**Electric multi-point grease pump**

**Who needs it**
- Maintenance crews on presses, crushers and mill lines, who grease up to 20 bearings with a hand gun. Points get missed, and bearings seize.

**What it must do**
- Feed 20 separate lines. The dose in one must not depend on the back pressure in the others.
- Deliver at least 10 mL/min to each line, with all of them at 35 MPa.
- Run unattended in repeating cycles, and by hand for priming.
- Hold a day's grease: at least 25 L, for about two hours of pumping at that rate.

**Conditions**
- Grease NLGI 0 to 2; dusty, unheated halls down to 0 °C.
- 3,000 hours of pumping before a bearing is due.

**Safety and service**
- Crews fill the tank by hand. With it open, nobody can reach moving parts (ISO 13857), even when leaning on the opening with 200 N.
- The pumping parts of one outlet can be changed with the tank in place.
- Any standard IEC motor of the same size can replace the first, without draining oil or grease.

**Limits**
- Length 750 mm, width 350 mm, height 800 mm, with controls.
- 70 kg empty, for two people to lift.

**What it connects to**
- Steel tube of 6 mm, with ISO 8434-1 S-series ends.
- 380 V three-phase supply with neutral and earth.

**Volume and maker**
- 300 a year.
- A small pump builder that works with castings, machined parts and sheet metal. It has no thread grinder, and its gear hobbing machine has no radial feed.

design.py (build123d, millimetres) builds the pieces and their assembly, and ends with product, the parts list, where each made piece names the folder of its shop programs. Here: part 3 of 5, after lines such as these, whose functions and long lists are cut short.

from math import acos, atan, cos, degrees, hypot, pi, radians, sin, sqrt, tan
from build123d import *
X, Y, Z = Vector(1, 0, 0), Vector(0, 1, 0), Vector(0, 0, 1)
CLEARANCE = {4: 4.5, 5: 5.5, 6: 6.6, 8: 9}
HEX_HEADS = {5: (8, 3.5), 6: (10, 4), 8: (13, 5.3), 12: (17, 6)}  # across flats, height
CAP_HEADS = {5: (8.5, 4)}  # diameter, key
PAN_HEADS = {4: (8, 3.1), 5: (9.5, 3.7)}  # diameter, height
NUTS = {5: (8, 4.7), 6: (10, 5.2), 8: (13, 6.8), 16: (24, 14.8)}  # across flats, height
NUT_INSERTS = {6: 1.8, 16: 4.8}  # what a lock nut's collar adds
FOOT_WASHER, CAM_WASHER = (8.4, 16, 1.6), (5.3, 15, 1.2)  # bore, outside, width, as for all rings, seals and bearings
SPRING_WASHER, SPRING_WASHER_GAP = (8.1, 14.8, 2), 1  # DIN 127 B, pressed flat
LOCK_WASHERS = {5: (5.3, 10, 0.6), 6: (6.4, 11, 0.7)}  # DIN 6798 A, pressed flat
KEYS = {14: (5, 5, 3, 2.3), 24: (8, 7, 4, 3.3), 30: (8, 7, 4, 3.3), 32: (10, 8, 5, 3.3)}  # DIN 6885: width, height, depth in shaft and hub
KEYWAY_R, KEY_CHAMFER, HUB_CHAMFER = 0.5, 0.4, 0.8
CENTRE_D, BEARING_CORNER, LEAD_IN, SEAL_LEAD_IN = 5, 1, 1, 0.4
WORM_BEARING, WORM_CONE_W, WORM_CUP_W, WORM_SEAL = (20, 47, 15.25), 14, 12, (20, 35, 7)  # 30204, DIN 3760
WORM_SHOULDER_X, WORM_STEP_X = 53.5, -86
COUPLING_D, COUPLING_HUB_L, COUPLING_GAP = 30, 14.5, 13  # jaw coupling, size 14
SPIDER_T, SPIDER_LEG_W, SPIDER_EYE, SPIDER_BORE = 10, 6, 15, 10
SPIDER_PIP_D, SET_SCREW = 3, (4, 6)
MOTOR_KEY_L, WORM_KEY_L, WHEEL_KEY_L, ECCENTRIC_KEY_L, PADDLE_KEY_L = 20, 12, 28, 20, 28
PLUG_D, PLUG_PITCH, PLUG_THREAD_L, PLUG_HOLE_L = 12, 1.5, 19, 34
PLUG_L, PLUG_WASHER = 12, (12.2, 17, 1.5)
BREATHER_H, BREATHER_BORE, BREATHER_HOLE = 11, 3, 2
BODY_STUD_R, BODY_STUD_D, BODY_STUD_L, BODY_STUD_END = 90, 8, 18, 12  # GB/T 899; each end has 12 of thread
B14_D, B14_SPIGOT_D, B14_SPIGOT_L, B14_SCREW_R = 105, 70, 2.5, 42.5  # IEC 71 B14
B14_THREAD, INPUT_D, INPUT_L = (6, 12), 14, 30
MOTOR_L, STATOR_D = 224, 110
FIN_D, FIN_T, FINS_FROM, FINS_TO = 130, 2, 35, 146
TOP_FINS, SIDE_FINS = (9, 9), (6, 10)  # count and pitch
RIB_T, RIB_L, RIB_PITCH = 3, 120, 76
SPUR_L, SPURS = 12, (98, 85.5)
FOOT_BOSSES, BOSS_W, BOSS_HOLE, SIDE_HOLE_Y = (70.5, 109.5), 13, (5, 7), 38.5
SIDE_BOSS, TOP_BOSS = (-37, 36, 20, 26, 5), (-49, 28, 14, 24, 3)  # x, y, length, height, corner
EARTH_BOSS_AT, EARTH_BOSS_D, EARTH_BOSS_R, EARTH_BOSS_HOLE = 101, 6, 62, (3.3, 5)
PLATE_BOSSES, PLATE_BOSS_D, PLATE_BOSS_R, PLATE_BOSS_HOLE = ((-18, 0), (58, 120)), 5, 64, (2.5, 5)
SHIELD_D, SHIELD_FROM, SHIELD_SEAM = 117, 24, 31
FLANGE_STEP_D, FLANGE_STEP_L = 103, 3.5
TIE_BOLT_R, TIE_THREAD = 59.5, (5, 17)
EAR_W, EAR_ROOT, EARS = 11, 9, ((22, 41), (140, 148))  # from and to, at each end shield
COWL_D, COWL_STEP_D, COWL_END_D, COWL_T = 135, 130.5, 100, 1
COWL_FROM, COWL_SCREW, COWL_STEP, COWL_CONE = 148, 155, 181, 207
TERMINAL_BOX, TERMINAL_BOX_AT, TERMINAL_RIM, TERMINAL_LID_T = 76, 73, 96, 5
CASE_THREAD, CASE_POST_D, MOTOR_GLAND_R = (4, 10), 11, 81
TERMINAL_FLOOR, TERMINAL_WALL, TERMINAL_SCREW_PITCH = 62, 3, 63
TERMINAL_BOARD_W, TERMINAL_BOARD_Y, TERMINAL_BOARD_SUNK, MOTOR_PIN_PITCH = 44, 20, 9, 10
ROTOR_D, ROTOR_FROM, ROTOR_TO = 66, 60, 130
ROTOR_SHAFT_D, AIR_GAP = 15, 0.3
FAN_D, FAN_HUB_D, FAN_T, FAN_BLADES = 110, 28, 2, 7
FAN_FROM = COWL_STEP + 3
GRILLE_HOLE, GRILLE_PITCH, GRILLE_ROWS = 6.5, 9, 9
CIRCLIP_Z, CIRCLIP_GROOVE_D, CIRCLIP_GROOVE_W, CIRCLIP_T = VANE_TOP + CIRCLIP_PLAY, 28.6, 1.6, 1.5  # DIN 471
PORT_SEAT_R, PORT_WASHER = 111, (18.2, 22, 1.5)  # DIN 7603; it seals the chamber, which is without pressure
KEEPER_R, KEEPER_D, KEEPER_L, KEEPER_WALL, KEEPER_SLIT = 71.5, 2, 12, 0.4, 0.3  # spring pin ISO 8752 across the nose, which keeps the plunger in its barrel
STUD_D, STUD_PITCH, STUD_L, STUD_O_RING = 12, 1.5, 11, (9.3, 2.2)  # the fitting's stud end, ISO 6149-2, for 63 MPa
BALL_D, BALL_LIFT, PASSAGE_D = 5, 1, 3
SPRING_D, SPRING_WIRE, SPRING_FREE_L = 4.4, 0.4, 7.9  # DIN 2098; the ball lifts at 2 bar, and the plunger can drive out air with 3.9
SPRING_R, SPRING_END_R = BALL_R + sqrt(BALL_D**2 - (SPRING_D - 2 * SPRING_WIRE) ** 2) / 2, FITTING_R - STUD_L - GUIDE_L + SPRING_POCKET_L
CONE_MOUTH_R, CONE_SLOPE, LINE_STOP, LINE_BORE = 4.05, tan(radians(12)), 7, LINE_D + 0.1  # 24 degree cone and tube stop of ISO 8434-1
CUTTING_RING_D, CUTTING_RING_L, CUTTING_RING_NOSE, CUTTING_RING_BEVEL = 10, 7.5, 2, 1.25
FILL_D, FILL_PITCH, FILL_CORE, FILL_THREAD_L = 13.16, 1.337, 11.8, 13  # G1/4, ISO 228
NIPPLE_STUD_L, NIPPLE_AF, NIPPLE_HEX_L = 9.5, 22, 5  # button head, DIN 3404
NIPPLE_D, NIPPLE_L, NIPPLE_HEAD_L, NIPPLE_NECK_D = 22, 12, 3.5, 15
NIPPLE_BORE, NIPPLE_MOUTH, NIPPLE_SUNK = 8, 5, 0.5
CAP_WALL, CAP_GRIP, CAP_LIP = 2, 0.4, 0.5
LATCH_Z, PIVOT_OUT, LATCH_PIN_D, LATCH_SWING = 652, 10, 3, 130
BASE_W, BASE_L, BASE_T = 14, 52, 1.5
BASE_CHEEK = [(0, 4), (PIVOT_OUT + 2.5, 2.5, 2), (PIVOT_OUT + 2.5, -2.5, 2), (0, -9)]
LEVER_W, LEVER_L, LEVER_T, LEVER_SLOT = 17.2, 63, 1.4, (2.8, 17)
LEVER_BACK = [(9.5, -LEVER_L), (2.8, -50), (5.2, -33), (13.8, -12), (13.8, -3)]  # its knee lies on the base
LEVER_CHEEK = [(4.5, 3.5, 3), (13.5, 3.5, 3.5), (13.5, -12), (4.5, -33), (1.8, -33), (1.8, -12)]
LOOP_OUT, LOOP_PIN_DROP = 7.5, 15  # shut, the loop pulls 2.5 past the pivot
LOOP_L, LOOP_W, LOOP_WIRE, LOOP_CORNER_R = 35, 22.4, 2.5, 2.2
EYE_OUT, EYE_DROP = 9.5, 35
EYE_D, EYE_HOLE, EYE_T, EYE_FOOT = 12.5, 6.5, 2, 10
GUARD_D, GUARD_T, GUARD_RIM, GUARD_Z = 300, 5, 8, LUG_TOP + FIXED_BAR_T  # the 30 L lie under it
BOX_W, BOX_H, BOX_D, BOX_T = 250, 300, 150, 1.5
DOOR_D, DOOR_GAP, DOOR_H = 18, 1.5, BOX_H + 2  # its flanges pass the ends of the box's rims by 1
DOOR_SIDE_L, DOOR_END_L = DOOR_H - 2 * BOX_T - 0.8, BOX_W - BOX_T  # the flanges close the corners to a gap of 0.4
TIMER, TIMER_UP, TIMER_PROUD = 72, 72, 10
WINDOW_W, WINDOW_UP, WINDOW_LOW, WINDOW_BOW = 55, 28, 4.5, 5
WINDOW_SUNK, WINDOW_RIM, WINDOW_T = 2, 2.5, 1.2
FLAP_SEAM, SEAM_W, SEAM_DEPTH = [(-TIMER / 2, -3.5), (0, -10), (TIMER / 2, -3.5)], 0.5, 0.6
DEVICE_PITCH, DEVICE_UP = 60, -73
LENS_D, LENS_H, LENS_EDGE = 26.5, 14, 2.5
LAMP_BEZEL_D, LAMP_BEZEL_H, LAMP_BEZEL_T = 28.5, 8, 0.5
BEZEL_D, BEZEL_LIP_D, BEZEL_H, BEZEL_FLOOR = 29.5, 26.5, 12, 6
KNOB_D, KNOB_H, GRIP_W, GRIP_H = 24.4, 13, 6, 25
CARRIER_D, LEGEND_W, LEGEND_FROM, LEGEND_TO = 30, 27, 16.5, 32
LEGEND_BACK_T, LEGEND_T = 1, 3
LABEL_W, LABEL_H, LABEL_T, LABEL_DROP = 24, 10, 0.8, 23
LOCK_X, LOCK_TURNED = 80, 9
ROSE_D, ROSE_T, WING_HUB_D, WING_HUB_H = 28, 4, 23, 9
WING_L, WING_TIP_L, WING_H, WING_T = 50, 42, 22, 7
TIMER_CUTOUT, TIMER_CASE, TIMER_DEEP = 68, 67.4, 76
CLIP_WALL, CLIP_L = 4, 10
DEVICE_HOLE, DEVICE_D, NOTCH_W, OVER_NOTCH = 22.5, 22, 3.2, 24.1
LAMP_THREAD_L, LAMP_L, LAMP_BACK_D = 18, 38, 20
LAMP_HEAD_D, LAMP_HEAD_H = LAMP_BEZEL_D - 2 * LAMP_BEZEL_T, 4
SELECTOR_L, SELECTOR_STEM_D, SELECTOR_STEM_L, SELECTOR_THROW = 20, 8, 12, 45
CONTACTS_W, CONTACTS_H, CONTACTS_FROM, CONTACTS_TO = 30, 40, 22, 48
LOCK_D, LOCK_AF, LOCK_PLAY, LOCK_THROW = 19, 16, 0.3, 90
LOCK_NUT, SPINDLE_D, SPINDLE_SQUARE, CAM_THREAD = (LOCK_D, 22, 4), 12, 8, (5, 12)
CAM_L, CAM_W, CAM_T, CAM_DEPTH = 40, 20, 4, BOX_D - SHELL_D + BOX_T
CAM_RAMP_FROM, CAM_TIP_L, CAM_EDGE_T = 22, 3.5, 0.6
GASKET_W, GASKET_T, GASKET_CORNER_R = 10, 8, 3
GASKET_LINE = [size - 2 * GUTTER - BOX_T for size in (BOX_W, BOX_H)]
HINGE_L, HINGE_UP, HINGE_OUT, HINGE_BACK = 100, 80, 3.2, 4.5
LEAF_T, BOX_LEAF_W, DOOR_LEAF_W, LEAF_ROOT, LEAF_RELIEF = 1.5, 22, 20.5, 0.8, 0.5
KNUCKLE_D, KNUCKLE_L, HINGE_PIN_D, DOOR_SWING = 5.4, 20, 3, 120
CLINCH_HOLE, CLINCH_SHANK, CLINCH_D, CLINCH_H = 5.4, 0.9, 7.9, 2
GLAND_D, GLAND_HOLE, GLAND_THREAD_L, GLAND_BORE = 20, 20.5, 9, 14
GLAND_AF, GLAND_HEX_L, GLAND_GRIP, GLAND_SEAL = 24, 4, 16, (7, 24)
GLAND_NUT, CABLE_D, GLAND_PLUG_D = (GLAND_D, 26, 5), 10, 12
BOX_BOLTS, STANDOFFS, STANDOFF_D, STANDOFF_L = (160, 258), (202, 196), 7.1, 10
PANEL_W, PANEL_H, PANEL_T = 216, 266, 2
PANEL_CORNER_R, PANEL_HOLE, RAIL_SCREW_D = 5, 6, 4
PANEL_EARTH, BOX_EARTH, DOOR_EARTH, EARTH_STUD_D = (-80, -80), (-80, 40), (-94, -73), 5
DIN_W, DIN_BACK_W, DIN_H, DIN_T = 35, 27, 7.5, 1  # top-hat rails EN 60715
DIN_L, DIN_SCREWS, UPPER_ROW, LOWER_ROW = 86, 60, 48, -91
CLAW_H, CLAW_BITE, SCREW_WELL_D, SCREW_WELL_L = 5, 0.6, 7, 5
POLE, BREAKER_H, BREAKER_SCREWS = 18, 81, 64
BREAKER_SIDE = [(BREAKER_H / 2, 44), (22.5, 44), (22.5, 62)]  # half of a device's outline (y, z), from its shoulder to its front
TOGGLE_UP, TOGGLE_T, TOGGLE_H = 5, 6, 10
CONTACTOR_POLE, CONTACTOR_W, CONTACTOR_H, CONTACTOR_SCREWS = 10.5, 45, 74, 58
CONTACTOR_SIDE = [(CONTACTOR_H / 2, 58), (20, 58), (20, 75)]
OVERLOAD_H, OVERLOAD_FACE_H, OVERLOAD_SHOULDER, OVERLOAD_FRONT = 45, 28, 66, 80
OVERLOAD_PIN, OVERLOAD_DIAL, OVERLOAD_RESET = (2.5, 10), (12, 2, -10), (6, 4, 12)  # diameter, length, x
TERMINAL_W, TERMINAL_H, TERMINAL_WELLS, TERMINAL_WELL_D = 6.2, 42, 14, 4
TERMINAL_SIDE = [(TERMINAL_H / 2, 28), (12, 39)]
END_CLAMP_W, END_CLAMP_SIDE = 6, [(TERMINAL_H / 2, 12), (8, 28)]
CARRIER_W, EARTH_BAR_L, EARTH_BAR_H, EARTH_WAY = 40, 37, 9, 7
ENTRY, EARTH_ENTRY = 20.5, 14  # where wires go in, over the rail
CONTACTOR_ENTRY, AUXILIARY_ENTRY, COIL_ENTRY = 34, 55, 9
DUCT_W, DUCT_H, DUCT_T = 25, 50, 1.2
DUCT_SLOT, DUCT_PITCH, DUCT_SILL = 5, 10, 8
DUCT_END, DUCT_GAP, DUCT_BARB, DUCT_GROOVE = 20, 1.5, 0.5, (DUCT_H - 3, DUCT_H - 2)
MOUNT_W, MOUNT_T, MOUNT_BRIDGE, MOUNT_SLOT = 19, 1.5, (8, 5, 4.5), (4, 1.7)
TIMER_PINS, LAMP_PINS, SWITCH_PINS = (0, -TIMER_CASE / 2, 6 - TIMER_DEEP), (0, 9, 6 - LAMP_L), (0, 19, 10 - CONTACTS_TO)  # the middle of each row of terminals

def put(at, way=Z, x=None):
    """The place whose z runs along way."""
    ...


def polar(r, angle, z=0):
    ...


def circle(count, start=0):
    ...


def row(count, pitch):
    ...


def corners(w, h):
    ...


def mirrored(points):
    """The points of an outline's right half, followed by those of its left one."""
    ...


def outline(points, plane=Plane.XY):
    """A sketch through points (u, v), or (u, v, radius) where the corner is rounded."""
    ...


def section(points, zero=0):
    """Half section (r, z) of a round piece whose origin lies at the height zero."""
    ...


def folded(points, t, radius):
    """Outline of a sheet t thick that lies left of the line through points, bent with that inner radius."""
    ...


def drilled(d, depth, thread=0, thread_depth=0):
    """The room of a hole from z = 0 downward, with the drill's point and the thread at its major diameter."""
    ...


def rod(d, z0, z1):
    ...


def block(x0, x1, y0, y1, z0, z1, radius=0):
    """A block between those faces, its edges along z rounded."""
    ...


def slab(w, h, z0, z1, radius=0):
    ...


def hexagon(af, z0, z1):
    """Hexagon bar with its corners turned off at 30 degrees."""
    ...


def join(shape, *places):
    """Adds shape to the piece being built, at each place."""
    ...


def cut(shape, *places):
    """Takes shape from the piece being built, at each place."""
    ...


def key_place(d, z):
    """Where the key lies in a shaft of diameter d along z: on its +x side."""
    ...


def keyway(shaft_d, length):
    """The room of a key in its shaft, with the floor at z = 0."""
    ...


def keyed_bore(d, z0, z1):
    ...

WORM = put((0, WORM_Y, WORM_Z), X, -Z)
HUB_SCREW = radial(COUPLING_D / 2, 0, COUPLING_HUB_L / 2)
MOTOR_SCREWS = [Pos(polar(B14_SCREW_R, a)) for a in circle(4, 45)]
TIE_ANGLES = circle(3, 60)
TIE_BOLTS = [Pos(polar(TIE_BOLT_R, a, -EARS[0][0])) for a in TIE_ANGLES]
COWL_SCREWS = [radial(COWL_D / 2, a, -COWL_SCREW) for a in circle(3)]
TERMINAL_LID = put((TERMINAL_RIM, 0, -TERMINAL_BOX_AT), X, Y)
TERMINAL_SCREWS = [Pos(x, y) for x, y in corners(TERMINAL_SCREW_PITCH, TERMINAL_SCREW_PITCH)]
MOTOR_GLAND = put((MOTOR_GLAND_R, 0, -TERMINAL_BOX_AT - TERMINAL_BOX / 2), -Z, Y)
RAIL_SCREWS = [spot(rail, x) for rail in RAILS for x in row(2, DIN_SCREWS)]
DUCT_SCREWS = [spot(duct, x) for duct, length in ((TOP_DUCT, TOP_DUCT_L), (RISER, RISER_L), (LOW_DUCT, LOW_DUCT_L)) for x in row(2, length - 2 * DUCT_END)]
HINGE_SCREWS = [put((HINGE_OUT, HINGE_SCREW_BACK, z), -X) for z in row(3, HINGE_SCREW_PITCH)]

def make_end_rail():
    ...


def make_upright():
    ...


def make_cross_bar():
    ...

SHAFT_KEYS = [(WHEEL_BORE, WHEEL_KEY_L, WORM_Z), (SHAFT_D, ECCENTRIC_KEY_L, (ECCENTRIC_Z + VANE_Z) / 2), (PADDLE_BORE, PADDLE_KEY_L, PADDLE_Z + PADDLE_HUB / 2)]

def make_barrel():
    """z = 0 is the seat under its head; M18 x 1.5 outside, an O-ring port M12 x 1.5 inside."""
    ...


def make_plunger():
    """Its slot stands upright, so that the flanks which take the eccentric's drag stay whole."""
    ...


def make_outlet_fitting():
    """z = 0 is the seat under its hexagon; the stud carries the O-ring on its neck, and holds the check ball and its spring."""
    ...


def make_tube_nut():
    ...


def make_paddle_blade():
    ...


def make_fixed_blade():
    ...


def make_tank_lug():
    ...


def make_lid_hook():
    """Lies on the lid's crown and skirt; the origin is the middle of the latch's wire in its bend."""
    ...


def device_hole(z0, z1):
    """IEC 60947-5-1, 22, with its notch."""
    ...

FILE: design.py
def make_door():
    """Its front is z = 0."""
    bend = 2 * BOX_T
    with BuildPart() as door:
        for plane, across, along in ((Plane.XZ, BOX_W / 2, DOOR_H / 2), (Plane.YZ, DOOR_H / 2, BOX_W / 2)):
            extrude(outline(folded([(across, -DOOR_D), (across, 0), (-across, 0), (-across, -DOOR_D)], BOX_T, BOX_T), plane), along - bend, both=True)
        turned = [Rot(0, 0, a) for a in circle(2)]
        join(block(BOX_W / 2 - BOX_T, BOX_W / 2, -DOOR_SIDE_L / 2, DOOR_SIDE_L / 2, -DOOR_D, -bend), *turned)
        join(block(-DOOR_END_L / 2, DOOR_END_L / 2, DOOR_H / 2 - BOX_T, DOOR_H / 2, -DOOR_D, -bend), *turned)
        cut(slab(TIMER_CUTOUT, TIMER_CUTOUT, -BOX_T, 0), (0, TIMER_UP))  # IEC 61554, 72 square
        cut(device_hole(-BOX_T, 0), *[(x, DEVICE_UP) for x in row(3, DEVICE_PITCH)])
        cut(lock_barrel(LOCK_PLAY, -BOX_T), (LOCK_X, 0))
    return door.part


def make_door_gasket():
    w, h = GASKET_LINE
    with BuildPart() as gasket:
        with BuildSketch():
            RectangleRounded(w + GASKET_W, h + GASKET_W, GASKET_CORNER_R)
            RectangleRounded(w - GASKET_W, h - GASKET_W, GASKET_CORNER_R, mode=Mode.SUBTRACT)
        extrude(amount=GASKET_T)
    return gasket.part


def panel_blank():
    with BuildPart() as plate:
        add(slab(PANEL_W, PANEL_H, -PANEL_T, 0, PANEL_CORNER_R))
        cut(rod(PANEL_HOLE, -PANEL_T, 0), *corners(*STANDOFFS))
    return plate.part


def make_mounting_plate():
    """Its front is z = 0."""
    with BuildPart() as plate:
        add(panel_blank())
        cut(rod(RAIL_SCREW_D, -PANEL_T, 0), *RAIL_SCREWS, *DUCT_SCREWS)
        cut(rod(EARTH_STUD_D, -PANEL_T, 0), PANEL_EARTH)
    return plate.part


# ---------------------------------------------------------------- bought: standard parts

def ring(bore, outside, width):
    with BuildPart() as part:
        with BuildSketch():
            Circle(outside / 2)
            Circle(bore / 2, mode=Mode.SUBTRACT)
        extrude(amount=width)
    return part.part


def shank(d, length):
    with BuildPart() as part:
        revolve(section([(0, 0), (d / 2, 0), (d / 2, 0.6 - length), (d / 2 - 0.6, -length), (0, -length)]), Axis.Z)
    return part.part


def socket(af, top, depth):
    with BuildPart() as part:
        with BuildSketch(Plane.XY.offset(top)):
            RegularPolygon(af / 2, 6, major_radius=False)
        extrude(amount=-depth)
    return part.part


def hex_bolt(d, length):
    af, height = HEX_HEADS[d]
    with BuildPart() as bolt:
        add([shank(d, length), hexagon(af, 0, height)])
    return bolt.part


def cap_screw(d, length):
    head, af = CAP_HEADS[d]
    with BuildPart() as screw:
        revolve(section([(0, 0), (head / 2, 0), (head / 2, d, d / 10), (0, d)]), Axis.Z)
        add(shank(d, length))
        cut(socket(af, d, 0.55 * d))
    return screw.part


def button_screw(length):
    """M6"""
    with BuildPart() as screw:
        revolve(section([(0, 0), (5.25, 0), (5.25, 0.5), (3.9, 3.3, 3), (0, 3.3)]), Axis.Z)
        add(shank(6, length))
        cut(socket(4, 3.3, 2))
    return screw.part


def pan_screw(d, length):
    head, height = PAN_HEADS[d]
    with BuildPart() as screw:
        revolve(section([(0, 0), (head / 2, 0), (head / 2, height, 0.55 * height), (0, height)]), Axis.Z)
        add(shank(d, length))
        cut(slab(d, d / 5, height / 2, height), Rot(0, 0, 0), Rot(0, 0, 90))
    return screw.part


def set_screw(d, length):
    with BuildPart() as screw:
        add(shank(d, length))
        cut(socket(d / 2, 0, 0.4 * length))
    return screw.part


def lock_nut(d):
    af, height = NUTS[d]
    top = height + NUT_INSERTS[d]
    with BuildPart() as part:
        add(hexagon(af, 0, height))
        revolve(section([(0, height), (0.47 * af, height), (0.4 * af, top), (0, top)]), Axis.Z)
        cut(rod(d, 0, top))
    return part.part


def ring_nut(d, af, height):
    with BuildPart() as part:
        add(hexagon(af, 0, height))
        cut(rod(d, 0, height))
    return part.part


def make_clinch_nut():
    """M4"""
    with BuildPart() as part:
        add([rod(CLINCH_HOLE, -CLINCH_SHANK, 0), rod(CLINCH_D, 0, CLINCH_H)])
        cut(rod(4, -CLINCH_SHANK, CLINCH_H))
    return part.part


def rivet(d, grip):
    r, height = 0.875 * d, 0.6 * d
    with BuildPart() as part:
        with BuildSketch(Plane.XZ):
            with BuildLine():
                TangentArc((0, height), (r, 0), tangent=X)
                Polyline((r, 0), (d / 2, 0), (d / 2, -grip), (r, -grip))
                TangentArc((0, -grip - height), (r, -grip), tangent=X)
                Line((0, -grip - height), (0, height))
            make_face()
        revolve(axis=Axis.Z)
    return part.part


def key(shaft_d, length):
    width, height, _, _ = KEYS[shaft_d]
    with BuildPart() as part:
        with BuildSketch():
            SlotOverall(length, width)
        extrude(amount=height)
        chamfer(part.edges().filter_by(Plane.XY), KEY_CHAMFER)
    return part.part


def ball_track(r, width, play):
    low, high = 0.4 * width - play, 0.6 * width + play
    return [(r, 0), (r, low), (r - 1, low), (r - 1, high), (r, high), (r, width)]


def inner_ring(bore, outside, width):
    r = bore / 2 + 0.16 * (outside - bore)
    with BuildPart() as part:
        revolve(section([(bore / 2, 0, BEARING_CORNER), *ball_track(r, width, 0.05), (bore / 2, width, BEARING_CORNER)]), Axis.Z)
    return part.part


def outer_ring(bore, outside, width):
    r = bore / 2 + 0.16 * (outside - bore) + 0.05
    with BuildPart() as part:
        revolve(section([(outside / 2, 0, BEARING_CORNER), *ball_track(r, width, 0), (outside / 2, width, BEARING_CORNER)]), Axis.Z)
    return part.part


def raceway(bore, outside, z):
    """A point of a tapered roller bearing's outer track; z = 0 is the back of the cup."""
    return outside / 2 - 0.22 * (outside - bore) + z / 4, z


def bearing_cone(bore, outside, width, cone_w):
    """With its rollers."""
    rib, rollers = bore / 2 + 0.19 * (outside - bore), [raceway(bore, outside - 0.1, z) for z in (width - cone_w, cone_w)]
    with BuildPart() as cone:
        revolve(section([(bore / 2, width - cone_w), *rollers, (rib, cone_w), (rib, width), (bore / 2, width, BEARING_CORNER)]), Axis.Z)
    return cone.part


def bearing_cup(bore, outside, cup_w):
    with BuildPart() as cup:
        revolve(section([raceway(bore, outside, 0), (outside / 2, 0, BEARING_CORNER), (outside / 2, cup_w), raceway(bore, outside, cup_w)]), Axis.Z)
    return cup.part


def spider_star(z0, z1):
    with BuildPart() as star:
        add(rod(SPIDER_EYE, z0, z1))
        join(slab(COUPLING_D + 1, SPIDER_LEG_W, z0, z1), Rot(0, 0, 0), Rot(0, 0, 90))
    return star.part


def make_coupling_hub():
    """z = 0 is flush with its shaft's end; the two jaws stand toward -z."""
    jaws = -(COUPLING_GAP + SPIDER_T) / 2
    with BuildPart() as hub:
        add(rod(COUPLING_D, jaws, COUPLING_HUB_L))
        cut(block(0, COUPLING_D, 0, COUPLING_D, jaws, 0), *[Rot(0, 0, a) for a in circle(2)])
        cut([spider_star(jaws, 0), keyed_bore(INPUT_D, 0, COUPLING_HUB_L), HUB_SCREW * rod(SET_SCREW[0], -COUPLING_D / 2, 0)])
    return hub.part


def make_coupling_spider():
    with BuildPart() as spider:
        join(ring(SPIDER_BORE, COUPLING_D, SPIDER_T), (0, 0, -SPIDER_T / 2))
        add(spider_star(-SPIDER_T, SPIDER_T), mode=Mode.INTERSECT)
        join(rod(SPIDER_PIP_D, *row(2, COUPLING_GAP - 0.2)), *[polar(COUPLING_D / 2 - SPIDER_PIP_D, a) for a in circle(4)])
    return spider.part


def make_spring_washer():
    _, outside, width = SPRING_WASHER
    with BuildPart() as washer:
        add(ring(*SPRING_WASHER))
        cut(block(0, outside, *row(2, SPRING_WASHER_GAP), -width, 2 * width), Rot(20, 0, 0))
    return washer.part


def lip_seal(bore, outside, width):
    """DIN 3760 A, its open side at z = width."""
    r, rim = bore / 2, outside / 2
    with BuildPart() as seal:
        revolve(section([(r + 1, 0), (rim, 0), (rim, width), (rim - 2, width), (rim - 2, 2), (r + 2.5, 2), (r + 2.5, width - 1), (r + 0.7, width - 1), (r, width - 2),
                         (r, width - 3.5)]), Axis.Z)
    return seal.part


def make_circlip():
    with BuildPart() as clip:
        with BuildSketch():
            with Locations((0.7, 0)):
                Circle(CIRCLIP_GROOVE_D / 2 + 2.8)
            with Locations((-16.6, 3.6), (-16.6, -3.6)):
                Circle(2.6)
                Circle(1, mode=Mode.SUBTRACT)
            Circle(CIRCLIP_GROOVE_D / 2, mode=Mode.SUBTRACT)
            with Locations((-16, 0)):
                Rectangle(8, 2.4, mode=Mode.SUBTRACT)
        extrude(amount=CIRCLIP_T)
    return clip.part


def o_ring(bore, cord):
    with BuildPart() as part:
        Torus((bore + cord) / 2, cord / 2)
    return part.part


def make_body_stud():
    """z = 0 is the face that it stands in; the nut's end points to -z."""
    with BuildPart() as stud:
        add(rod(BODY_STUD_D, -BODY_STUD_L, BODY_STUD_END))
        chamfer(stud.edges().filter_by(GeomType.CIRCLE), 0.6)
    return stud.part


def make_plunger_pin():
    """As its hole closes it."""
    with BuildPart() as pin:
        join(ring(KEEPER_D - 2 * KEEPER_WALL, KEEPER_D, KEEPER_L), (0, 0, -KEEPER_L / 2))
        cut(block(0, KEEPER_D, *row(2, KEEPER_SLIT), *row(2, KEEPER_L)))
    return pin.part


def make_check_ball():
    with BuildPart() as ball:
        Sphere(BALL_D / 2)
    return ball.part


def make_check_spring():
    return ring(SPRING_D - 2 * SPRING_WIRE, SPRING_D, SPRING_END_R - SPRING_R)


def make_cutting_ring():
    """z = 0 is the mouth of the fitting's cone."""
    bore, r, nose = LINE_BORE / 2, CUTTING_RING_D / 2, CUTTING_RING_NOSE
    with BuildPart() as part:
        revolve(section([(bore, -nose), (CONE_MOUTH_R - nose * CONE_SLOPE, -nose), (CONE_MOUTH_R + nose * CONE_SLOPE, nose), (r, nose),
                         (r, CUTTING_RING_L - CUTTING_RING_BEVEL), (r - CUTTING_RING_BEVEL, CUTTING_RING_L), (bore, CUTTING_RING_L)]), Axis.Z)
    return part.part


def make_breather_plug():
    head = HEX_HEADS[PLUG_D][1]
    vent = (head + BREATHER_H) / 2
    with BuildPart() as plug:
        add([hex_bolt(PLUG_D, PLUG_L), rod(PLUG_D, head, BREATHER_H)])
        cut(rod(BREATHER_BORE, -PLUG_L, vent + BREATHER_HOLE / 2))
        cut(rod(BREATHER_HOLE, 0, PLUG_D / 2), put((0, 0, vent), Y))
    return plug.part


def make_filling_nipple():
    """z = 0 is the seat under its hexagon. Its own check valve shuts the mouth."""
    under = NIPPLE_L - NIPPLE_HEAD_L
    with BuildPart() as nipple:
        add([shank(FILL_D, NIPPLE_STUD_L), hexagon(NIPPLE_AF, 0, NIPPLE_HEX_L), rod(NIPPLE_NECK_D, NIPPLE_HEX_L, under)])
        revolve(section([(0, under), (NIPPLE_D / 2, under), (NIPPLE_D / 2, NIPPLE_L, 1), (0, NIPPLE_L)]), Axis.Z)
        cut(rod(NIPPLE_MOUTH, NIPPLE_L - NIPPLE_SUNK, NIPPLE_L))
        cut(drilled(NIPPLE_BORE, NIPPLE_STUD_L + NIPPLE_HEX_L), put((0, 0, -NIPPLE_STUD_L), -Z))
    return nipple.part

def make_dust_cap():
    """It has its nipple's origin; its lip lies behind the head."""
    bore, under, top = (NIPPLE_D - CAP_GRIP) / 2, NIPPLE_L - NIPPLE_HEAD_L, NIPPLE_L + CAP_WALL
    with BuildPart() as cap:
        revolve(section([(0, NIPPLE_L), (bore, NIPPLE_L), (bore, under), (bore - CAP_LIP, under), (bore + CAP_LIP, under - CAP_WALL),
                         (bore + CAP_WALL, under - CAP_WALL, 0.5), (bore + CAP_WALL, top, CAP_WALL), (0, top)]), Axis.Z)
    return cap.part


def make_gland():
    (seal, top), dome = GLAND_SEAL, GLAND_AF / 2 - 0.5
    with BuildPart() as gland:
        add([rod(GLAND_D, -GLAND_THREAD_L, GLAND_GRIP), hexagon(GLAND_AF, 0, GLAND_HEX_L), hexagon(GLAND_AF, seal, GLAND_GRIP)])
        revolve(section([(0, GLAND_GRIP), (dome, GLAND_GRIP), (dome, top, 5), (0, top)]), Axis.Z)
        cut(rod(CABLE_D, seal, top))
        cut(rod(GLAND_BORE, -GLAND_THREAD_L, seal))
    return gland.part


# ---------------------------------------------------------------- bought: motor

def stator_frame():
    """Finned, with corner ribs that carry the bosses for feet which aren't fitted."""
    z0, z1, root = -FINS_TO, -FINS_FROM, STATOR_D / 2 - 5
    with BuildPart() as boss:
        for (x, y, length, height, radius), way in ((SIDE_BOSS, -X), (TOP_BOSS, Y)):
            join(slab(BOSS_W, length, 0, height, radius), put((x, y, 0), way, Z))
        cut(drilled(*BOSS_HOLE), put((SIDE_BOSS[0] - SIDE_BOSS[3], SIDE_HOLE_Y, 0), -X), put((TOP_BOSS[0], TOP_BOSS[1] + TOP_BOSS[3], 0), Y))
    with BuildPart() as frame:
        with BuildSketch(Plane.XY.offset(z0)):
            with GridLocations(TOP_FINS[1], 0, TOP_FINS[0], 1):
                Rectangle(FIN_T, FIN_D)
            with GridLocations(0, SIDE_FINS[1], 1, SIDE_FINS[0]):
                Rectangle(FIN_D, FIN_T)
            Circle(FIN_D / 2, mode=Mode.INTERSECT)
            with GridLocations(0, RIB_PITCH, 1, 2):
                Rectangle(RIB_L, RIB_T)
            with GridLocations(*SPURS, 2, 2):
                Rectangle(RIB_T, SPUR_L)
            Circle(STATOR_D / 2)
        extrude(amount=z1 - z0)
        join(boss.part, *[Pos(0, 0, -z) * Rot(a, 0, 0) for z in FOOT_BOSSES for a in circle(2)])
        join(rod(EARTH_BOSS_D, root, EARTH_BOSS_R), put((0, 0, -EARTH_BOSS_AT), -X))
        join(rod(PLATE_BOSS_D, root, PLATE_BOSS_R), *[put((x, 0, -z), Y) for x in PLATE_BOSSES[0] for z in PLATE_BOSSES[1]])  # for a name plate
        cut(drilled(*EARTH_BOSS_HOLE), put((-EARTH_BOSS_R, 0, -EARTH_BOSS_AT), -X))
        cut(drilled(*PLATE_BOSS_HOLE), *[put((x, FIN_D / 2, -z), Y) for x in PLATE_BOSSES[0] for z in PLATE_BOSSES[1]])
    return frame.part


def fan_cowl():
    wall = [(COWL_D / 2, -COWL_FROM), (COWL_D / 2, -COWL_STEP, 3), (COWL_STEP_D / 2, -FAN_FROM, 3), (COWL_STEP_D / 2, -COWL_CONE, 3)]
    grid, (size, depth) = row(GRILLE_ROWS, GRILLE_PITCH), CASE_THREAD
    with BuildPart() as cowl:
        revolve(section([*wall, (COWL_END_D / 2, -MOTOR_L, 5), (0, -MOTOR_L), (0, COWL_T - MOTOR_L), ((COWL_END_D - COWL_T) / 2, COWL_T - MOTOR_L, 4),
                         *[(p[0] - COWL_T, *p[1:]) for p in wall[::-1]]]), Axis.Z)
        join(rod(CASE_POST_D, STATOR_D / 2 - COWL_D / 2 - 2, -COWL_T / 2), *COWL_SCREWS)
        cut(rod(size, -depth, 0), *COWL_SCREWS)
        cut(slab(GRILLE_HOLE, GRILLE_HOLE, -MOTOR_L, COWL_T - MOTOR_L),
            *[(x, y) for x in grid for y in grid if FAN_HUB_D / 2 < hypot(x, y) < COWL_END_D / 2 - GRILLE_PITCH])
    return cowl.part


def terminal_room():
    inside, floor, (size, depth) = TERMINAL_BOX / 2 - TERMINAL_WALL, TERMINAL_FLOOR - TERMINAL_RIM, CASE_THREAD
    with BuildPart() as room:
        add(block(-inside, inside, GLAND_THREAD_L - TERMINAL_BOX / 2, inside, floor, 0, TERMINAL_WALL))
        cut(rod(CASE_POST_D, floor, 0), *TERMINAL_SCREWS)
        cut(block(*row(2, TERMINAL_BOARD_W), TERMINAL_BOARD_Y, inside, floor, -TERMINAL_BOARD_SUNK))
        join(rod(size, -depth, 0), *TERMINAL_SCREWS)
        join(rod(GLAND_D, -GLAND_THREAD_L - 1, 0), TERMINAL_LID.inverse() * MOTOR_GLAND)
    return room.part


def make_motor_case():
    """z = 0 is the flange's seat; the terminal box lies toward +x."""
    with BuildPart() as case:
        revolve(section([(0, B14_SPIGOT_L), (B14_SPIGOT_D / 2, B14_SPIGOT_L), (B14_SPIGOT_D / 2, 0), (FLANGE_STEP_D / 2, 0), (FLANGE_STEP_D / 2, -FLANGE_STEP_L),
                         (B14_D / 2, -FLANGE_STEP_L, 0.5), (B14_D / 2, -SHIELD_FROM), (SHIELD_D / 2, -SHIELD_FROM, 2),
                         (SHIELD_D / 2, -FINS_FROM), (STATOR_D / 2, -FINS_FROM), (STATOR_D / 2, -COWL_STEP, 10), (0, -COWL_STEP)]), Axis.Z)
        cut(rod(B14_THREAD[0], -B14_THREAD[1], 0), *MOTOR_SCREWS)
        for start, end in EARS:
            join(block(TIE_BOLT_R - EAR_ROOT, TIE_BOLT_R + EAR_W / 2, *row(2, EAR_W), -end, -start, 4), *[Rot(0, 0, a) for a in TIE_ANGLES])
        cut(ring(SHIELD_D - 2 * SEAM_DEPTH, COWL_D, SEAM_W), (0, 0, -SHIELD_SEAM))  # where the end shield meets the frame
        join(slab(TERMINAL_BOX, TERMINAL_BOX, TERMINAL_BOX / 2 - TERMINAL_RIM, 0, 2 * TERMINAL_WALL), TERMINAL_LID)
        add([stator_frame(), fan_cowl()])
        cut([TERMINAL_LID * terminal_room(), *[p * rod(TIE_THREAD[0], -TIE_THREAD[1], 0) for p in TIE_BOLTS]])
        cut([rod(ROTOR_SHAFT_D + 0.1, -COWL_STEP, B14_SPIGOT_L), rod(ROTOR_D + 2 * AIR_GAP, -ROTOR_TO - 1, 1 - ROTOR_FROM)])
    return case.part


def make_motor_rotor():
    with BuildPart() as rotor:
        join(shank(INPUT_D, INPUT_L), Rot(180, 0, 0))
        add([rod(ROTOR_SHAFT_D, -FAN_FROM, 0), rod(ROTOR_D, -ROTOR_TO, -ROTOR_FROM)])
        add([rod(FAN_HUB_D, -COWL_CONE, -FAN_FROM), rod(FAN_D, -FAN_FROM - FAN_T, -FAN_FROM)])
        join(block(FAN_HUB_D / 2 - FAN_T, (FAN_D - FAN_T) / 2, -FAN_T / 2, FAN_T / 2, -COWL_CONE, -FAN_FROM - FAN_T), *[Rot(0, 0, a) for a in circle(FAN_BLADES)])
        cut(keyway(INPUT_D, MOTOR_KEY_L), key_place(INPUT_D, INPUT_L / 2))
    return rotor.part


def make_terminal_box_lid():
    with BuildPart() as lid:
        add(slab(TERMINAL_BOX + 2, TERMINAL_BOX + 2, 0, TERMINAL_LID_T, 2 * TERMINAL_WALL + 1))
        fillet(lid.edges().group_by(Axis.Z)[-1], 2)
        cut(rod(CLEARANCE[CASE_THREAD[0]], 0, TERMINAL_LID_T), *TERMINAL_SCREWS)
    return lid.part


# ---------------------------------------------------------------- bought: toggle latch; x from the tank's wall, z from the pivot

LATCH_PIN, LOOP_PIN = put((PIVOT_OUT, 0, 0), Y), put((LOOP_OUT, 0, -LOOP_PIN_DROP), Y)
EYE = put((EYE_OUT, 0, -EYE_DROP), Y)


def make_latch_base():
    with BuildPart() as base:
        add(block(0, BASE_T, -BASE_W / 2, BASE_W / 2, -BASE_L, BASE_CHEEK[0][1]))
        for y in row(2, BASE_W - BASE_T):
            extrude(outline(BASE_CHEEK, Plane.XZ.offset(y)), BASE_T / 2, both=True)
        join(rod(LATCH_PIN_D, *row(2, LEVER_W + 0.4)), LATCH_PIN)
        join(block(0, EYE_OUT, *row(2, EYE_T), *row(2, EYE_FOOT)), (0, 0, -EYE_DROP))  # padlock eye
        join(rod(EYE_D, -EYE_T / 2, EYE_T / 2), EYE)
        cut(rod(EYE_HOLE, -EYE_T / 2, EYE_T / 2), EYE)
    return base.part


def make_latch_lever():
    with BuildPart() as lever:
        extrude(outline(folded(LEVER_BACK, LEVER_T, 3), Plane.XZ), LEVER_W / 2, both=True)
        for y in row(2, LEVER_W - LEVER_T):
            extrude(outline(LEVER_CHEEK, Plane.XZ.offset(y)), LEVER_T / 2, both=True)
        cut(slab(*LEVER_SLOT, 0, 2 * EYE_OUT), put((0, 0, 0.5 - EYE_DROP), X, Y))
        cut(rod(LATCH_PIN_D + 0.1, -LEVER_W, LEVER_W), LATCH_PIN)
        cut(rod(LOOP_WIRE + 0.1, -LEVER_W, LEVER_W), LOOP_PIN)
    return lever.part


def make_latch_loop():
    side = LOOP_W / 2
    with BuildPart() as loop:
        with BuildLine() as path:
            FilletPolyline(*[(LOOP_OUT, y, z - LOOP_PIN_DROP) for y, z in ((-side, 0), (side, 0), (side, LOOP_L), (-side, LOOP_L))], radius=LOOP_CORNER_R, close=True)
        with BuildSketch(Plane(path.wire() @ 0, z_dir=path.wire() % 0)):
            Circle(LOOP_WIRE / 2)
        sweep(path=path.wire())
    return loop.part


# ---------------------------------------------------------------- bought: door furniture and switchgear

KNUCKLES = [Pos(0, 0, z) for z in row(HINGE_L // KNUCKLE_L, KNUCKLE_L)]


def make_hinge_frame_leaf():
    """The pin is the z axis; the box's side lies at x = HINGE_OUT, the door toward -y."""
    half, knuckle, face = HINGE_L / 2, KNUCKLE_L / 2, HINGE_OUT - LEAF_T
    with BuildPart() as leaf:
        add(block(face, HINGE_OUT, LEAF_ROOT, BOX_LEAF_W, -half, half))
        cut(slab(2 * KNUCKLE_D, KNUCKLE_D + 0.4, -knuckle, knuckle), *KNUCKLES[1::2])
        cut(rod(CLEARANCE[4], 0, LEAF_T), *HINGE_SCREWS)
        join(rod(KNUCKLE_D, -knuckle, knuckle), *KNUCKLES[::2])
        join(block(-face, face, -HINGE_BACK, 0, -knuckle, knuckle), *[p * Rot(0, 0, -DOOR_SWING) for p in KNUCKLES[::2]])  # stops for the other leaf
        add(rod(HINGE_PIN_D, -half, half))
    return leaf.part


def make_hinge_door_leaf():
    """Relieved where it lies over the box's side."""
    half, knuckle = HINGE_L / 2, KNUCKLE_L / 2 - 0.1
    with BuildPart() as leaf:
        add(block(HINGE_OUT - LEAF_T, HINGE_OUT, -DOOR_LEAF_W, -LEAF_ROOT, -half, half))
        cut(block(HINGE_OUT - LEAF_RELIEF, HINGE_OUT, -HINGE_BACK - DOOR_GAP, 0, -half, half))
        cut(slab(2 * KNUCKLE_D, KNUCKLE_D + 0.4, -knuckle - 0.2, knuckle + 0.2), *KNUCKLES[::2])
        join(rod(KNUCKLE_D, -knuckle, knuckle), *KNUCKLES[1::2])
        cut(rod(HINGE_PIN_D + 0.1, -half, half))
    return leaf.part


def lock_barrel(play, depth):
    """M19 with two flats."""
    with BuildPart() as barrel:
        add(rod(LOCK_D + play, depth, 0))
        add(slab(LOCK_AF + play, 2 * LOCK_D, depth, 0), mode=Mode.INTERSECT)
    return barrel.part


def make_lock_housing():
    with BuildPart() as housing:
        revolve(section([(0, 0), (ROSE_D / 2, 0), (ROSE_D / 2, ROSE_T, ROSE_T / 2), (0, ROSE_T)]), Axis.Z)
        add(lock_barrel(0, 0.1 - CAM_DEPTH))
        cut(rod(SPINDLE_D + 0.1, -CAM_DEPTH, ROSE_T))
    return housing.part


def make_lock_knob():
    spindle, hub, under, (size, depth) = SPINDLE_D / 2, WING_HUB_D / 2, ROSE_T + 0.05, CAM_THREAD
    with BuildPart() as knob:
        revolve(section([(0, -CAM_DEPTH), (spindle, -CAM_DEPTH), (spindle, under), (hub, under), (hub - 1, WING_HUB_H, 2), (0, WING_HUB_H)]), Axis.Z)
        extrude(outline(mirrored([(WING_L / 2, ROSE_T + 1), (WING_TIP_L / 2, WING_H, 3)]), Plane.YZ), WING_T / 2, both=True)
        join(slab(SPINDLE_SQUARE, SPINDLE_SQUARE, 0.2 - CAM_DEPTH - CAM_T, -CAM_DEPTH))
        cut(rod(size, 0, depth), (0, 0, -CAM_DEPTH - CAM_T))
    return knob.part


def make_lock_cam():
    """Ramps on its sides and tip draw the door onto its gasket."""
    half, lip = CAM_W / 2, CAM_EDGE_T - CAM_T
    with BuildPart() as cam:
        add(block(-half, CAM_L, -half, half, -CAM_T, 0, 7))
        for side in (-1, 1):
            ramp = [(side, 0), (side * half, 0), (side * half, lip), (side * 0.75 * half, lip)]
            extrude(outline(ramp, Plane.YZ.offset(CAM_RAMP_FROM)), CAM_L, X, mode=Mode.SUBTRACT)
        extrude(outline([(CAM_L - CAM_TIP_L, 0), (CAM_L, 0), (CAM_L, lip)], Plane.XZ), half, both=True, mode=Mode.SUBTRACT)
        cut(slab(SPINDLE_SQUARE + 0.05, SPINDLE_SQUARE + 0.05, -CAM_T, 0))
    return cam.part


def timer_window(z0, z1, grow=0):
    x, low, high = WINDOW_W / 2 + grow, WINDOW_LOW - grow, WINDOW_UP + grow
    with BuildPart() as window:
        extrude(outline([(-x, high, 2), (-x, low, 2), (0, low - WINDOW_BOW, 130), (x, low, 2), (x, high, 2)], Plane.XY.offset(z0)), z1 - z0, Z)
    return window.part


def make_timer():
    with BuildPart() as timer:
        add(slab(TIMER, TIMER, 0, TIMER_PROUD, 4))
        fillet(timer.edges().group_by(Axis.Z)[-1], 1.5)
        add(slab(TIMER_CASE, TIMER_CASE, -TIMER_DEEP, 0, 1))
        cut(timer_window(TIMER_PROUD - SEAM_DEPTH, TIMER_PROUD, WINDOW_RIM))
        cut(timer_window(TIMER_PROUD - WINDOW_SUNK, TIMER_PROUD))
        extrude(outline(folded(FLAP_SEAM, SEAM_W, 180), Plane.XY.offset(TIMER_PROUD)), SEAM_DEPTH, -Z, mode=Mode.SUBTRACT)  # of the flap over its keys
    return timer.part


def make_timer_display():
    return timer_window(TIMER_PROUD - WINDOW_SUNK, TIMER_PROUD - WINDOW_SUNK + WINDOW_T)


def make_timer_clip():
    with BuildPart() as clip:
        add(slab(TIMER_CASE + 2 * CLIP_WALL, TIMER_CASE + 2 * CLIP_WALL, -CLIP_L, 0, 3))
        cut(slab(TIMER_CASE, TIMER_CASE, -CLIP_L, 0, 1))
    return clip.part


def make_lamp_lens():
    with BuildPart() as lens:
        revolve(section([(0, LAMP_HEAD_H), (LENS_D / 2, LAMP_HEAD_H), (LENS_D / 2, LENS_H, LENS_EDGE), (0, LENS_H)]), Axis.Z)
        add(rod(LAMP_HEAD_D, LAMP_HEAD_H, LAMP_BEZEL_H - LAMP_BEZEL_T))
    return lens.part


def make_lamp_bezel():
    """Rolled round the holder's head and the rim of the lens."""
    with BuildPart() as bezel:
        revolve(section([(LENS_D / 2, 0), (LAMP_BEZEL_D / 2, 0), (LAMP_BEZEL_D / 2, LAMP_BEZEL_H, LAMP_BEZEL_T), (LENS_D / 2, LAMP_BEZEL_H)]), Axis.Z)
        cut(rod(LAMP_HEAD_D, LAMP_BEZEL_T, LAMP_BEZEL_H - LAMP_BEZEL_T))
    return bezel.part


def make_lamp_holder():
    with BuildPart() as holder:
        add([rod(LAMP_HEAD_D, LAMP_BEZEL_T, LAMP_HEAD_H), rod(LENS_D, 0, LAMP_BEZEL_T)])
        add([rod(DEVICE_D, -LAMP_THREAD_L, 0), rod(LAMP_BACK_D, -LAMP_L, -LAMP_THREAD_L)])
        join(device_key(0))
    return holder.part


def device_key(top):
    """The nose that lies in the notch of the door's hole."""
    return block(*row(2, NOTCH_W - 0.2), DEVICE_D / 2 - 1, OVER_NOTCH - DEVICE_HOLE / 2 - 0.25, -BOX_T, top)


def make_selector_bezel():
    mouth, stem = KNOB_D / 2 + 0.05, SELECTOR_STEM_D / 2 + 0.05
    with BuildPart() as bezel:
        revolve(section([(0, -SELECTOR_L), (DEVICE_D / 2, -SELECTOR_L), (DEVICE_D / 2, LEGEND_BACK_T), (BEZEL_D / 2, LEGEND_BACK_T), (BEZEL_D / 2, BEZEL_H / 3),
                         (BEZEL_LIP_D / 2, BEZEL_H), (mouth, BEZEL_H), (mouth, BEZEL_FLOOR), (stem, BEZEL_FLOOR), (stem, -SELECTOR_STEM_L), (0, -SELECTOR_STEM_L)]), Axis.Z)
        join(device_key(LEGEND_BACK_T))
    return bezel.part


def make_selector_knob():
    r, stem, under, end = KNOB_D / 2, SELECTOR_STEM_D / 2, BEZEL_FLOOR + 0.05, 0.1 - SELECTOR_STEM_L
    grip, root = r - 0.2, KNOB_H - 0.5
    with BuildPart() as knob:
        revolve(section([(0, end), (stem, end), (stem, under), (r, under), (r, KNOB_H, 1), (0, KNOB_H)]), Axis.Z)
        extrude(outline([(-grip, root), (grip, root), (grip - 1.5, GRIP_H, 2), (-grip, GRIP_H, 2)], Plane.YZ), GRIP_W / 2, both=True)
    return knob.part


def make_legend_carrier():
    sides = row(2, LEGEND_W)
    with BuildPart() as carrier:
        add([rod(CARRIER_D, 0, LEGEND_BACK_T), block(*sides, -LEGEND_TO, 0, 0, LEGEND_BACK_T, 1), block(*sides, -LEGEND_TO, -LEGEND_FROM, 0, LEGEND_T, 1)])
        cut(device_hole(0, LEGEND_BACK_T))
        cut(make_legend_plate())
    return carrier.part


def make_legend_plate():
    return block(*row(2, LABEL_W), -LABEL_DROP - LABEL_H / 2, -LABEL_DROP + LABEL_H / 2, LEGEND_T - LABEL_T, LEGEND_T)


def make_contact_block():
    """A collar that locks on the selector's neck, with two contacts side by side."""
    with BuildPart() as contacts:
        add(slab(CONTACTS_W, CONTACTS_H, -CONTACTS_FROM, 0, 3))
        join(block(1, CONTACTS_W / 2, -SWITCH_PINS[1], SWITCH_PINS[1], -CONTACTS_TO, -CONTACTS_FROM), *[Rot(0, 0, a) for a in circle(2)])
        cut(rod(DEVICE_D, 1 - SELECTOR_L, 0))
    return contacts.part


def top_hat_rail(length):
    """Its lips' top is z = 0."""
    side = [(DIN_BACK_W / 2, -DIN_H), (DIN_BACK_W / 2, -DIN_T), (DIN_W / 2, -DIN_T)]
    with BuildPart() as rail:
        extrude(outline(folded([(-y, z) for y, z in side[::-1]] + side, DIN_T, DIN_T / 2), Plane.YZ), length / 2, both=True)
        cut(rod(CLEARANCE[RAIL_SCREW_D], -DIN_H, 0), (-DIN_SCREWS / 2, 0), (DIN_SCREWS / 2, 0))
    return rail.part


def rail_device(width, side):
    """A case that snaps on the rail."""
    lip = DIN_W / 2
    claw = [(lip, 0), (lip, -DIN_T), (lip - CLAW_BITE, -DIN_T), (lip - CLAW_BITE, -CLAW_H), (side[0][0], -CLAW_H)]
    with BuildPart() as device:
        extrude(outline(mirrored(claw + side), Plane.YZ), width / 2, both=True)
    return device.part


def screw_well(top, d=SCREW_WELL_D):
    return rod(d, top - SCREW_WELL_L, top)


def breaker(poles):
    shoulder, front = BREAKER_SIDE[0][1], BREAKER_SIDE[-1][1]
    with BuildPart() as part:
        add(rail_device(poles * POLE, BREAKER_SIDE))
        join(slab(poles * POLE - TOGGLE_T, TOGGLE_T, front, front + TOGGLE_H), (0, TOGGLE_UP))
        cut(screw_well(shoulder), *[(x, y) for x in row(poles, POLE) for y in row(2, BREAKER_SCREWS)])
    return part.part


OVERLOAD_PINS = [put((x, -CONTACTOR_H / 2, CONTACTOR_ENTRY), Y) for x in row(4, CONTACTOR_POLE)[:3]]


def make_contactor():
    with BuildPart() as part:
        add(rail_device(CONTACTOR_W, CONTACTOR_SIDE))
        cut(screw_well(CONTACTOR_SIDE[0][1]), *[(x, y) for x in row(4, CONTACTOR_POLE) for y in row(2, CONTACTOR_SCREWS)])
        cut(rod(OVERLOAD_PIN[0], 0, OVERLOAD_PIN[1]), *OVERLOAD_PINS)
    return part.part


def make_overload_relay():
    """Hangs under the contactor by three pins; it has the contactor's origin."""
    top = -CONTACTOR_H / 2
    knee, bottom = top - OVERLOAD_FACE_H, top - OVERLOAD_H
    with BuildPart() as part:
        extrude(outline([(top, 0), (top, OVERLOAD_FRONT), (knee, OVERLOAD_FRONT), (knee, OVERLOAD_SHOULDER), (bottom, OVERLOAD_SHOULDER), (bottom, 0)], Plane.YZ),
                CONTACTOR_W / 2, both=True)
        join(rod(OVERLOAD_PIN[0], 0, OVERLOAD_PIN[1]), *OVERLOAD_PINS)
        for d, length, x in (OVERLOAD_DIAL, OVERLOAD_RESET):
            join(rod(d, 0, length), (x, (top + knee) / 2, OVERLOAD_FRONT))
        cut(screw_well(OVERLOAD_SHOULDER), *[(x, (knee + bottom) / 2) for x in row(4, CONTACTOR_POLE)])
    return part.part


def make_tie_mount():
    """Self-adhesive; the wires run along x over its bridge."""
    length, width, height = MOUNT_BRIDGE
    with BuildPart() as mount:
        add([slab(MOUNT_W, MOUNT_W, 0, MOUNT_T, 2), slab(length, width, 0, height)])
        cut(slab(MOUNT_SLOT[0], width, MOUNT_T, MOUNT_T + MOUNT_SLOT[1]))
    return mount.part


def terminal_strip(ways):
    (_, shoulder), (_, front) = TERMINAL_SIDE
    with BuildPart() as part:
        add(rail_device(ways * TERMINAL_W, TERMINAL_SIDE))
        cut(screw_well(front, TERMINAL_WELL_D), *[(x, y) for x in row(ways, TERMINAL_W) for y in row(2, TERMINAL_WELLS)])
        cut(slab(SEAM_W, TERMINAL_H, shoulder + 2, front), *[(x, 0) for x in row(ways - 1, TERMINAL_W)])
    return part.part


def make_earth_bar_carrier():
    """Its two cheeks reach over the bar's ends."""
    low, top = (EARTH_ENTRY + z for z in row(2, EARTH_BAR_H))
    with BuildPart() as carrier:
        add(rail_device(CARRIER_W, [(TERMINAL_H / 2, 4), (EARTH_BAR_H, 4), (EARTH_BAR_H / 2 + 1.5, top + 1.5)]))
        cut([slab(EARTH_BAR_L, EARTH_BAR_H, low, top), slab(EARTH_BAR_L - 3, TERMINAL_H, low + 1, 2 * top)])
    return carrier.part


def make_earth_bar():
    """It has its carrier's origin."""
    top, ways = EARTH_ENTRY + EARTH_BAR_H / 2, [(x, 0) for x in row(5, EARTH_WAY)]
    with BuildPart() as bar:
        add(slab(EARTH_BAR_L, EARTH_BAR_H, top - EARTH_BAR_H, top))
        join(rod(5.5, top, top + 3), *ways)
        cut(slab(1, 6, top + 1.5, top + 3), *ways)
    return bar.part


def make_end_clamp():
    return rail_device(END_CLAMP_W, END_CLAMP_SIDE)


def duct(length, tee=None):
    """Slotted, along x. At tee the fingers on its +y side are broken out for the duct that joins it."""
    with BuildPart() as part:
        add(slab(length, DUCT_W, 0, DUCT_H))
        cut(slab(length, DUCT_W - 2 * DUCT_T, DUCT_T, DUCT_H))
        cut(slab(length, 2 * DUCT_BARB, *DUCT_GROOVE), *[(0, y) for y in row(2, DUCT_W)])  # grooves for the cover
        cut(slab(DUCT_SLOT, DUCT_W, DUCT_SILL, DUCT_H), *[(x, 0) for x in row(length // DUCT_PITCH, DUCT_PITCH)])
        cut(rod(CLEARANCE[RAIL_SCREW_D], 0, DUCT_T), *[(x, 0) for x in row(2, length - 2 * DUCT_END)])
        if tee is not None:
            cut(slab(DUCT_W, DUCT_W, DUCT_SILL, DUCT_H), (tee, DUCT_W / 2))
    return part.part


def duct_cover(length):
    """It has its duct's origin."""
    side, (low, high) = DUCT_W / 2, DUCT_GROOVE
    lip = [(side, DUCT_H), (side, high), (side - DUCT_BARB, high), (side, low), (side + DUCT_T, low), (side + DUCT_T, DUCT_H + DUCT_T, DUCT_T)]
    with BuildPart() as cover:
        extrude(outline(mirrored(lip), Plane.YZ), length / 2, both=True)
    return cover.part


if __name__ == "__main__":
    end_rail, upright, cross_bar = make_end_rail(), make_upright(), make_cross_bar()
    barrel, plunger, ball, spring = make_barrel(), make_plunger(), make_check_ball(), make_check_spring()
    fitting, cutting_ring, tube_nut, port_washer, fitting_o_ring = make_outlet_fitting(), make_cutting_ring(), make_tube_nut(), ring(*PORT_WASHER), o_ring(*STUD_O_RING)
    plunger_pin, body_stud = make_plunger_pin(), make_body_stud()
    paddle_blade, fixed_blade, tank_lug, lid_hook = make_paddle_blade(), make_fixed_blade(), make_tank_lug(), make_lid_hook()
    latch_base, latch_lever, latch_loop = make_latch_base(), make_latch_lever(), make_latch_loop()
    frame_leaf, door_leaf, gland, din_rail = make_hinge_frame_leaf(), make_hinge_door_leaf(), make_gland(), top_hat_rail(DIN_L)
    lamp_lens, lamp_bezel, lamp_holder = make_lamp_lens(), make_lamp_bezel(), make_lamp_holder()
    end_clamp, tie_mount, clinch_nut, spring_washer = make_end_clamp(), make_tie_mount(), make_clinch_nut(), make_spring_washer()
    worm_cone, worm_cup, coupling_hub = bearing_cone(*WORM_BEARING, WORM_CONE_W), bearing_cup(*WORM_BEARING[:2], WORM_CUP_W), make_coupling_hub()
    washer_5, washer_6, washer_8 = (ring(*sizes) for sizes in (*LOCK_WASHERS.values(), FOOT_WASHER))
    bolt_5, bolt_6, bolt_8, button_6 = hex_bolt(5, 16), hex_bolt(6, 16), hex_bolt(8, 30), button_screw(16)
    pan_4, short_pan_4, pan_5 = pan_screw(4, 10), pan_screw(4, 6), pan_screw(5, 10)
    nut_5, nut_8, lock_nut_6 = ring_nut(5, *NUTS[5]), ring_nut(8, *NUTS[8]), lock_nut(6)
    wheel_key, eccentric_key, paddle_key = (key_place(d, z) * key(d, length) for d, length, z in SHAFT_KEYS)
    worm_bearings = [WORM * Rot(a, 0, 0) * Pos(0, 0, -WORM_SHOULDER_X - WORM_BEARING[2]) for a in circle(2)]
    fixed_bar = Rot(0, 0, 90) * Pos(0, 0, GUARD_Z)
    behind = Pos(0, 0, -BOX_T) * Rot(180, 0, 0)
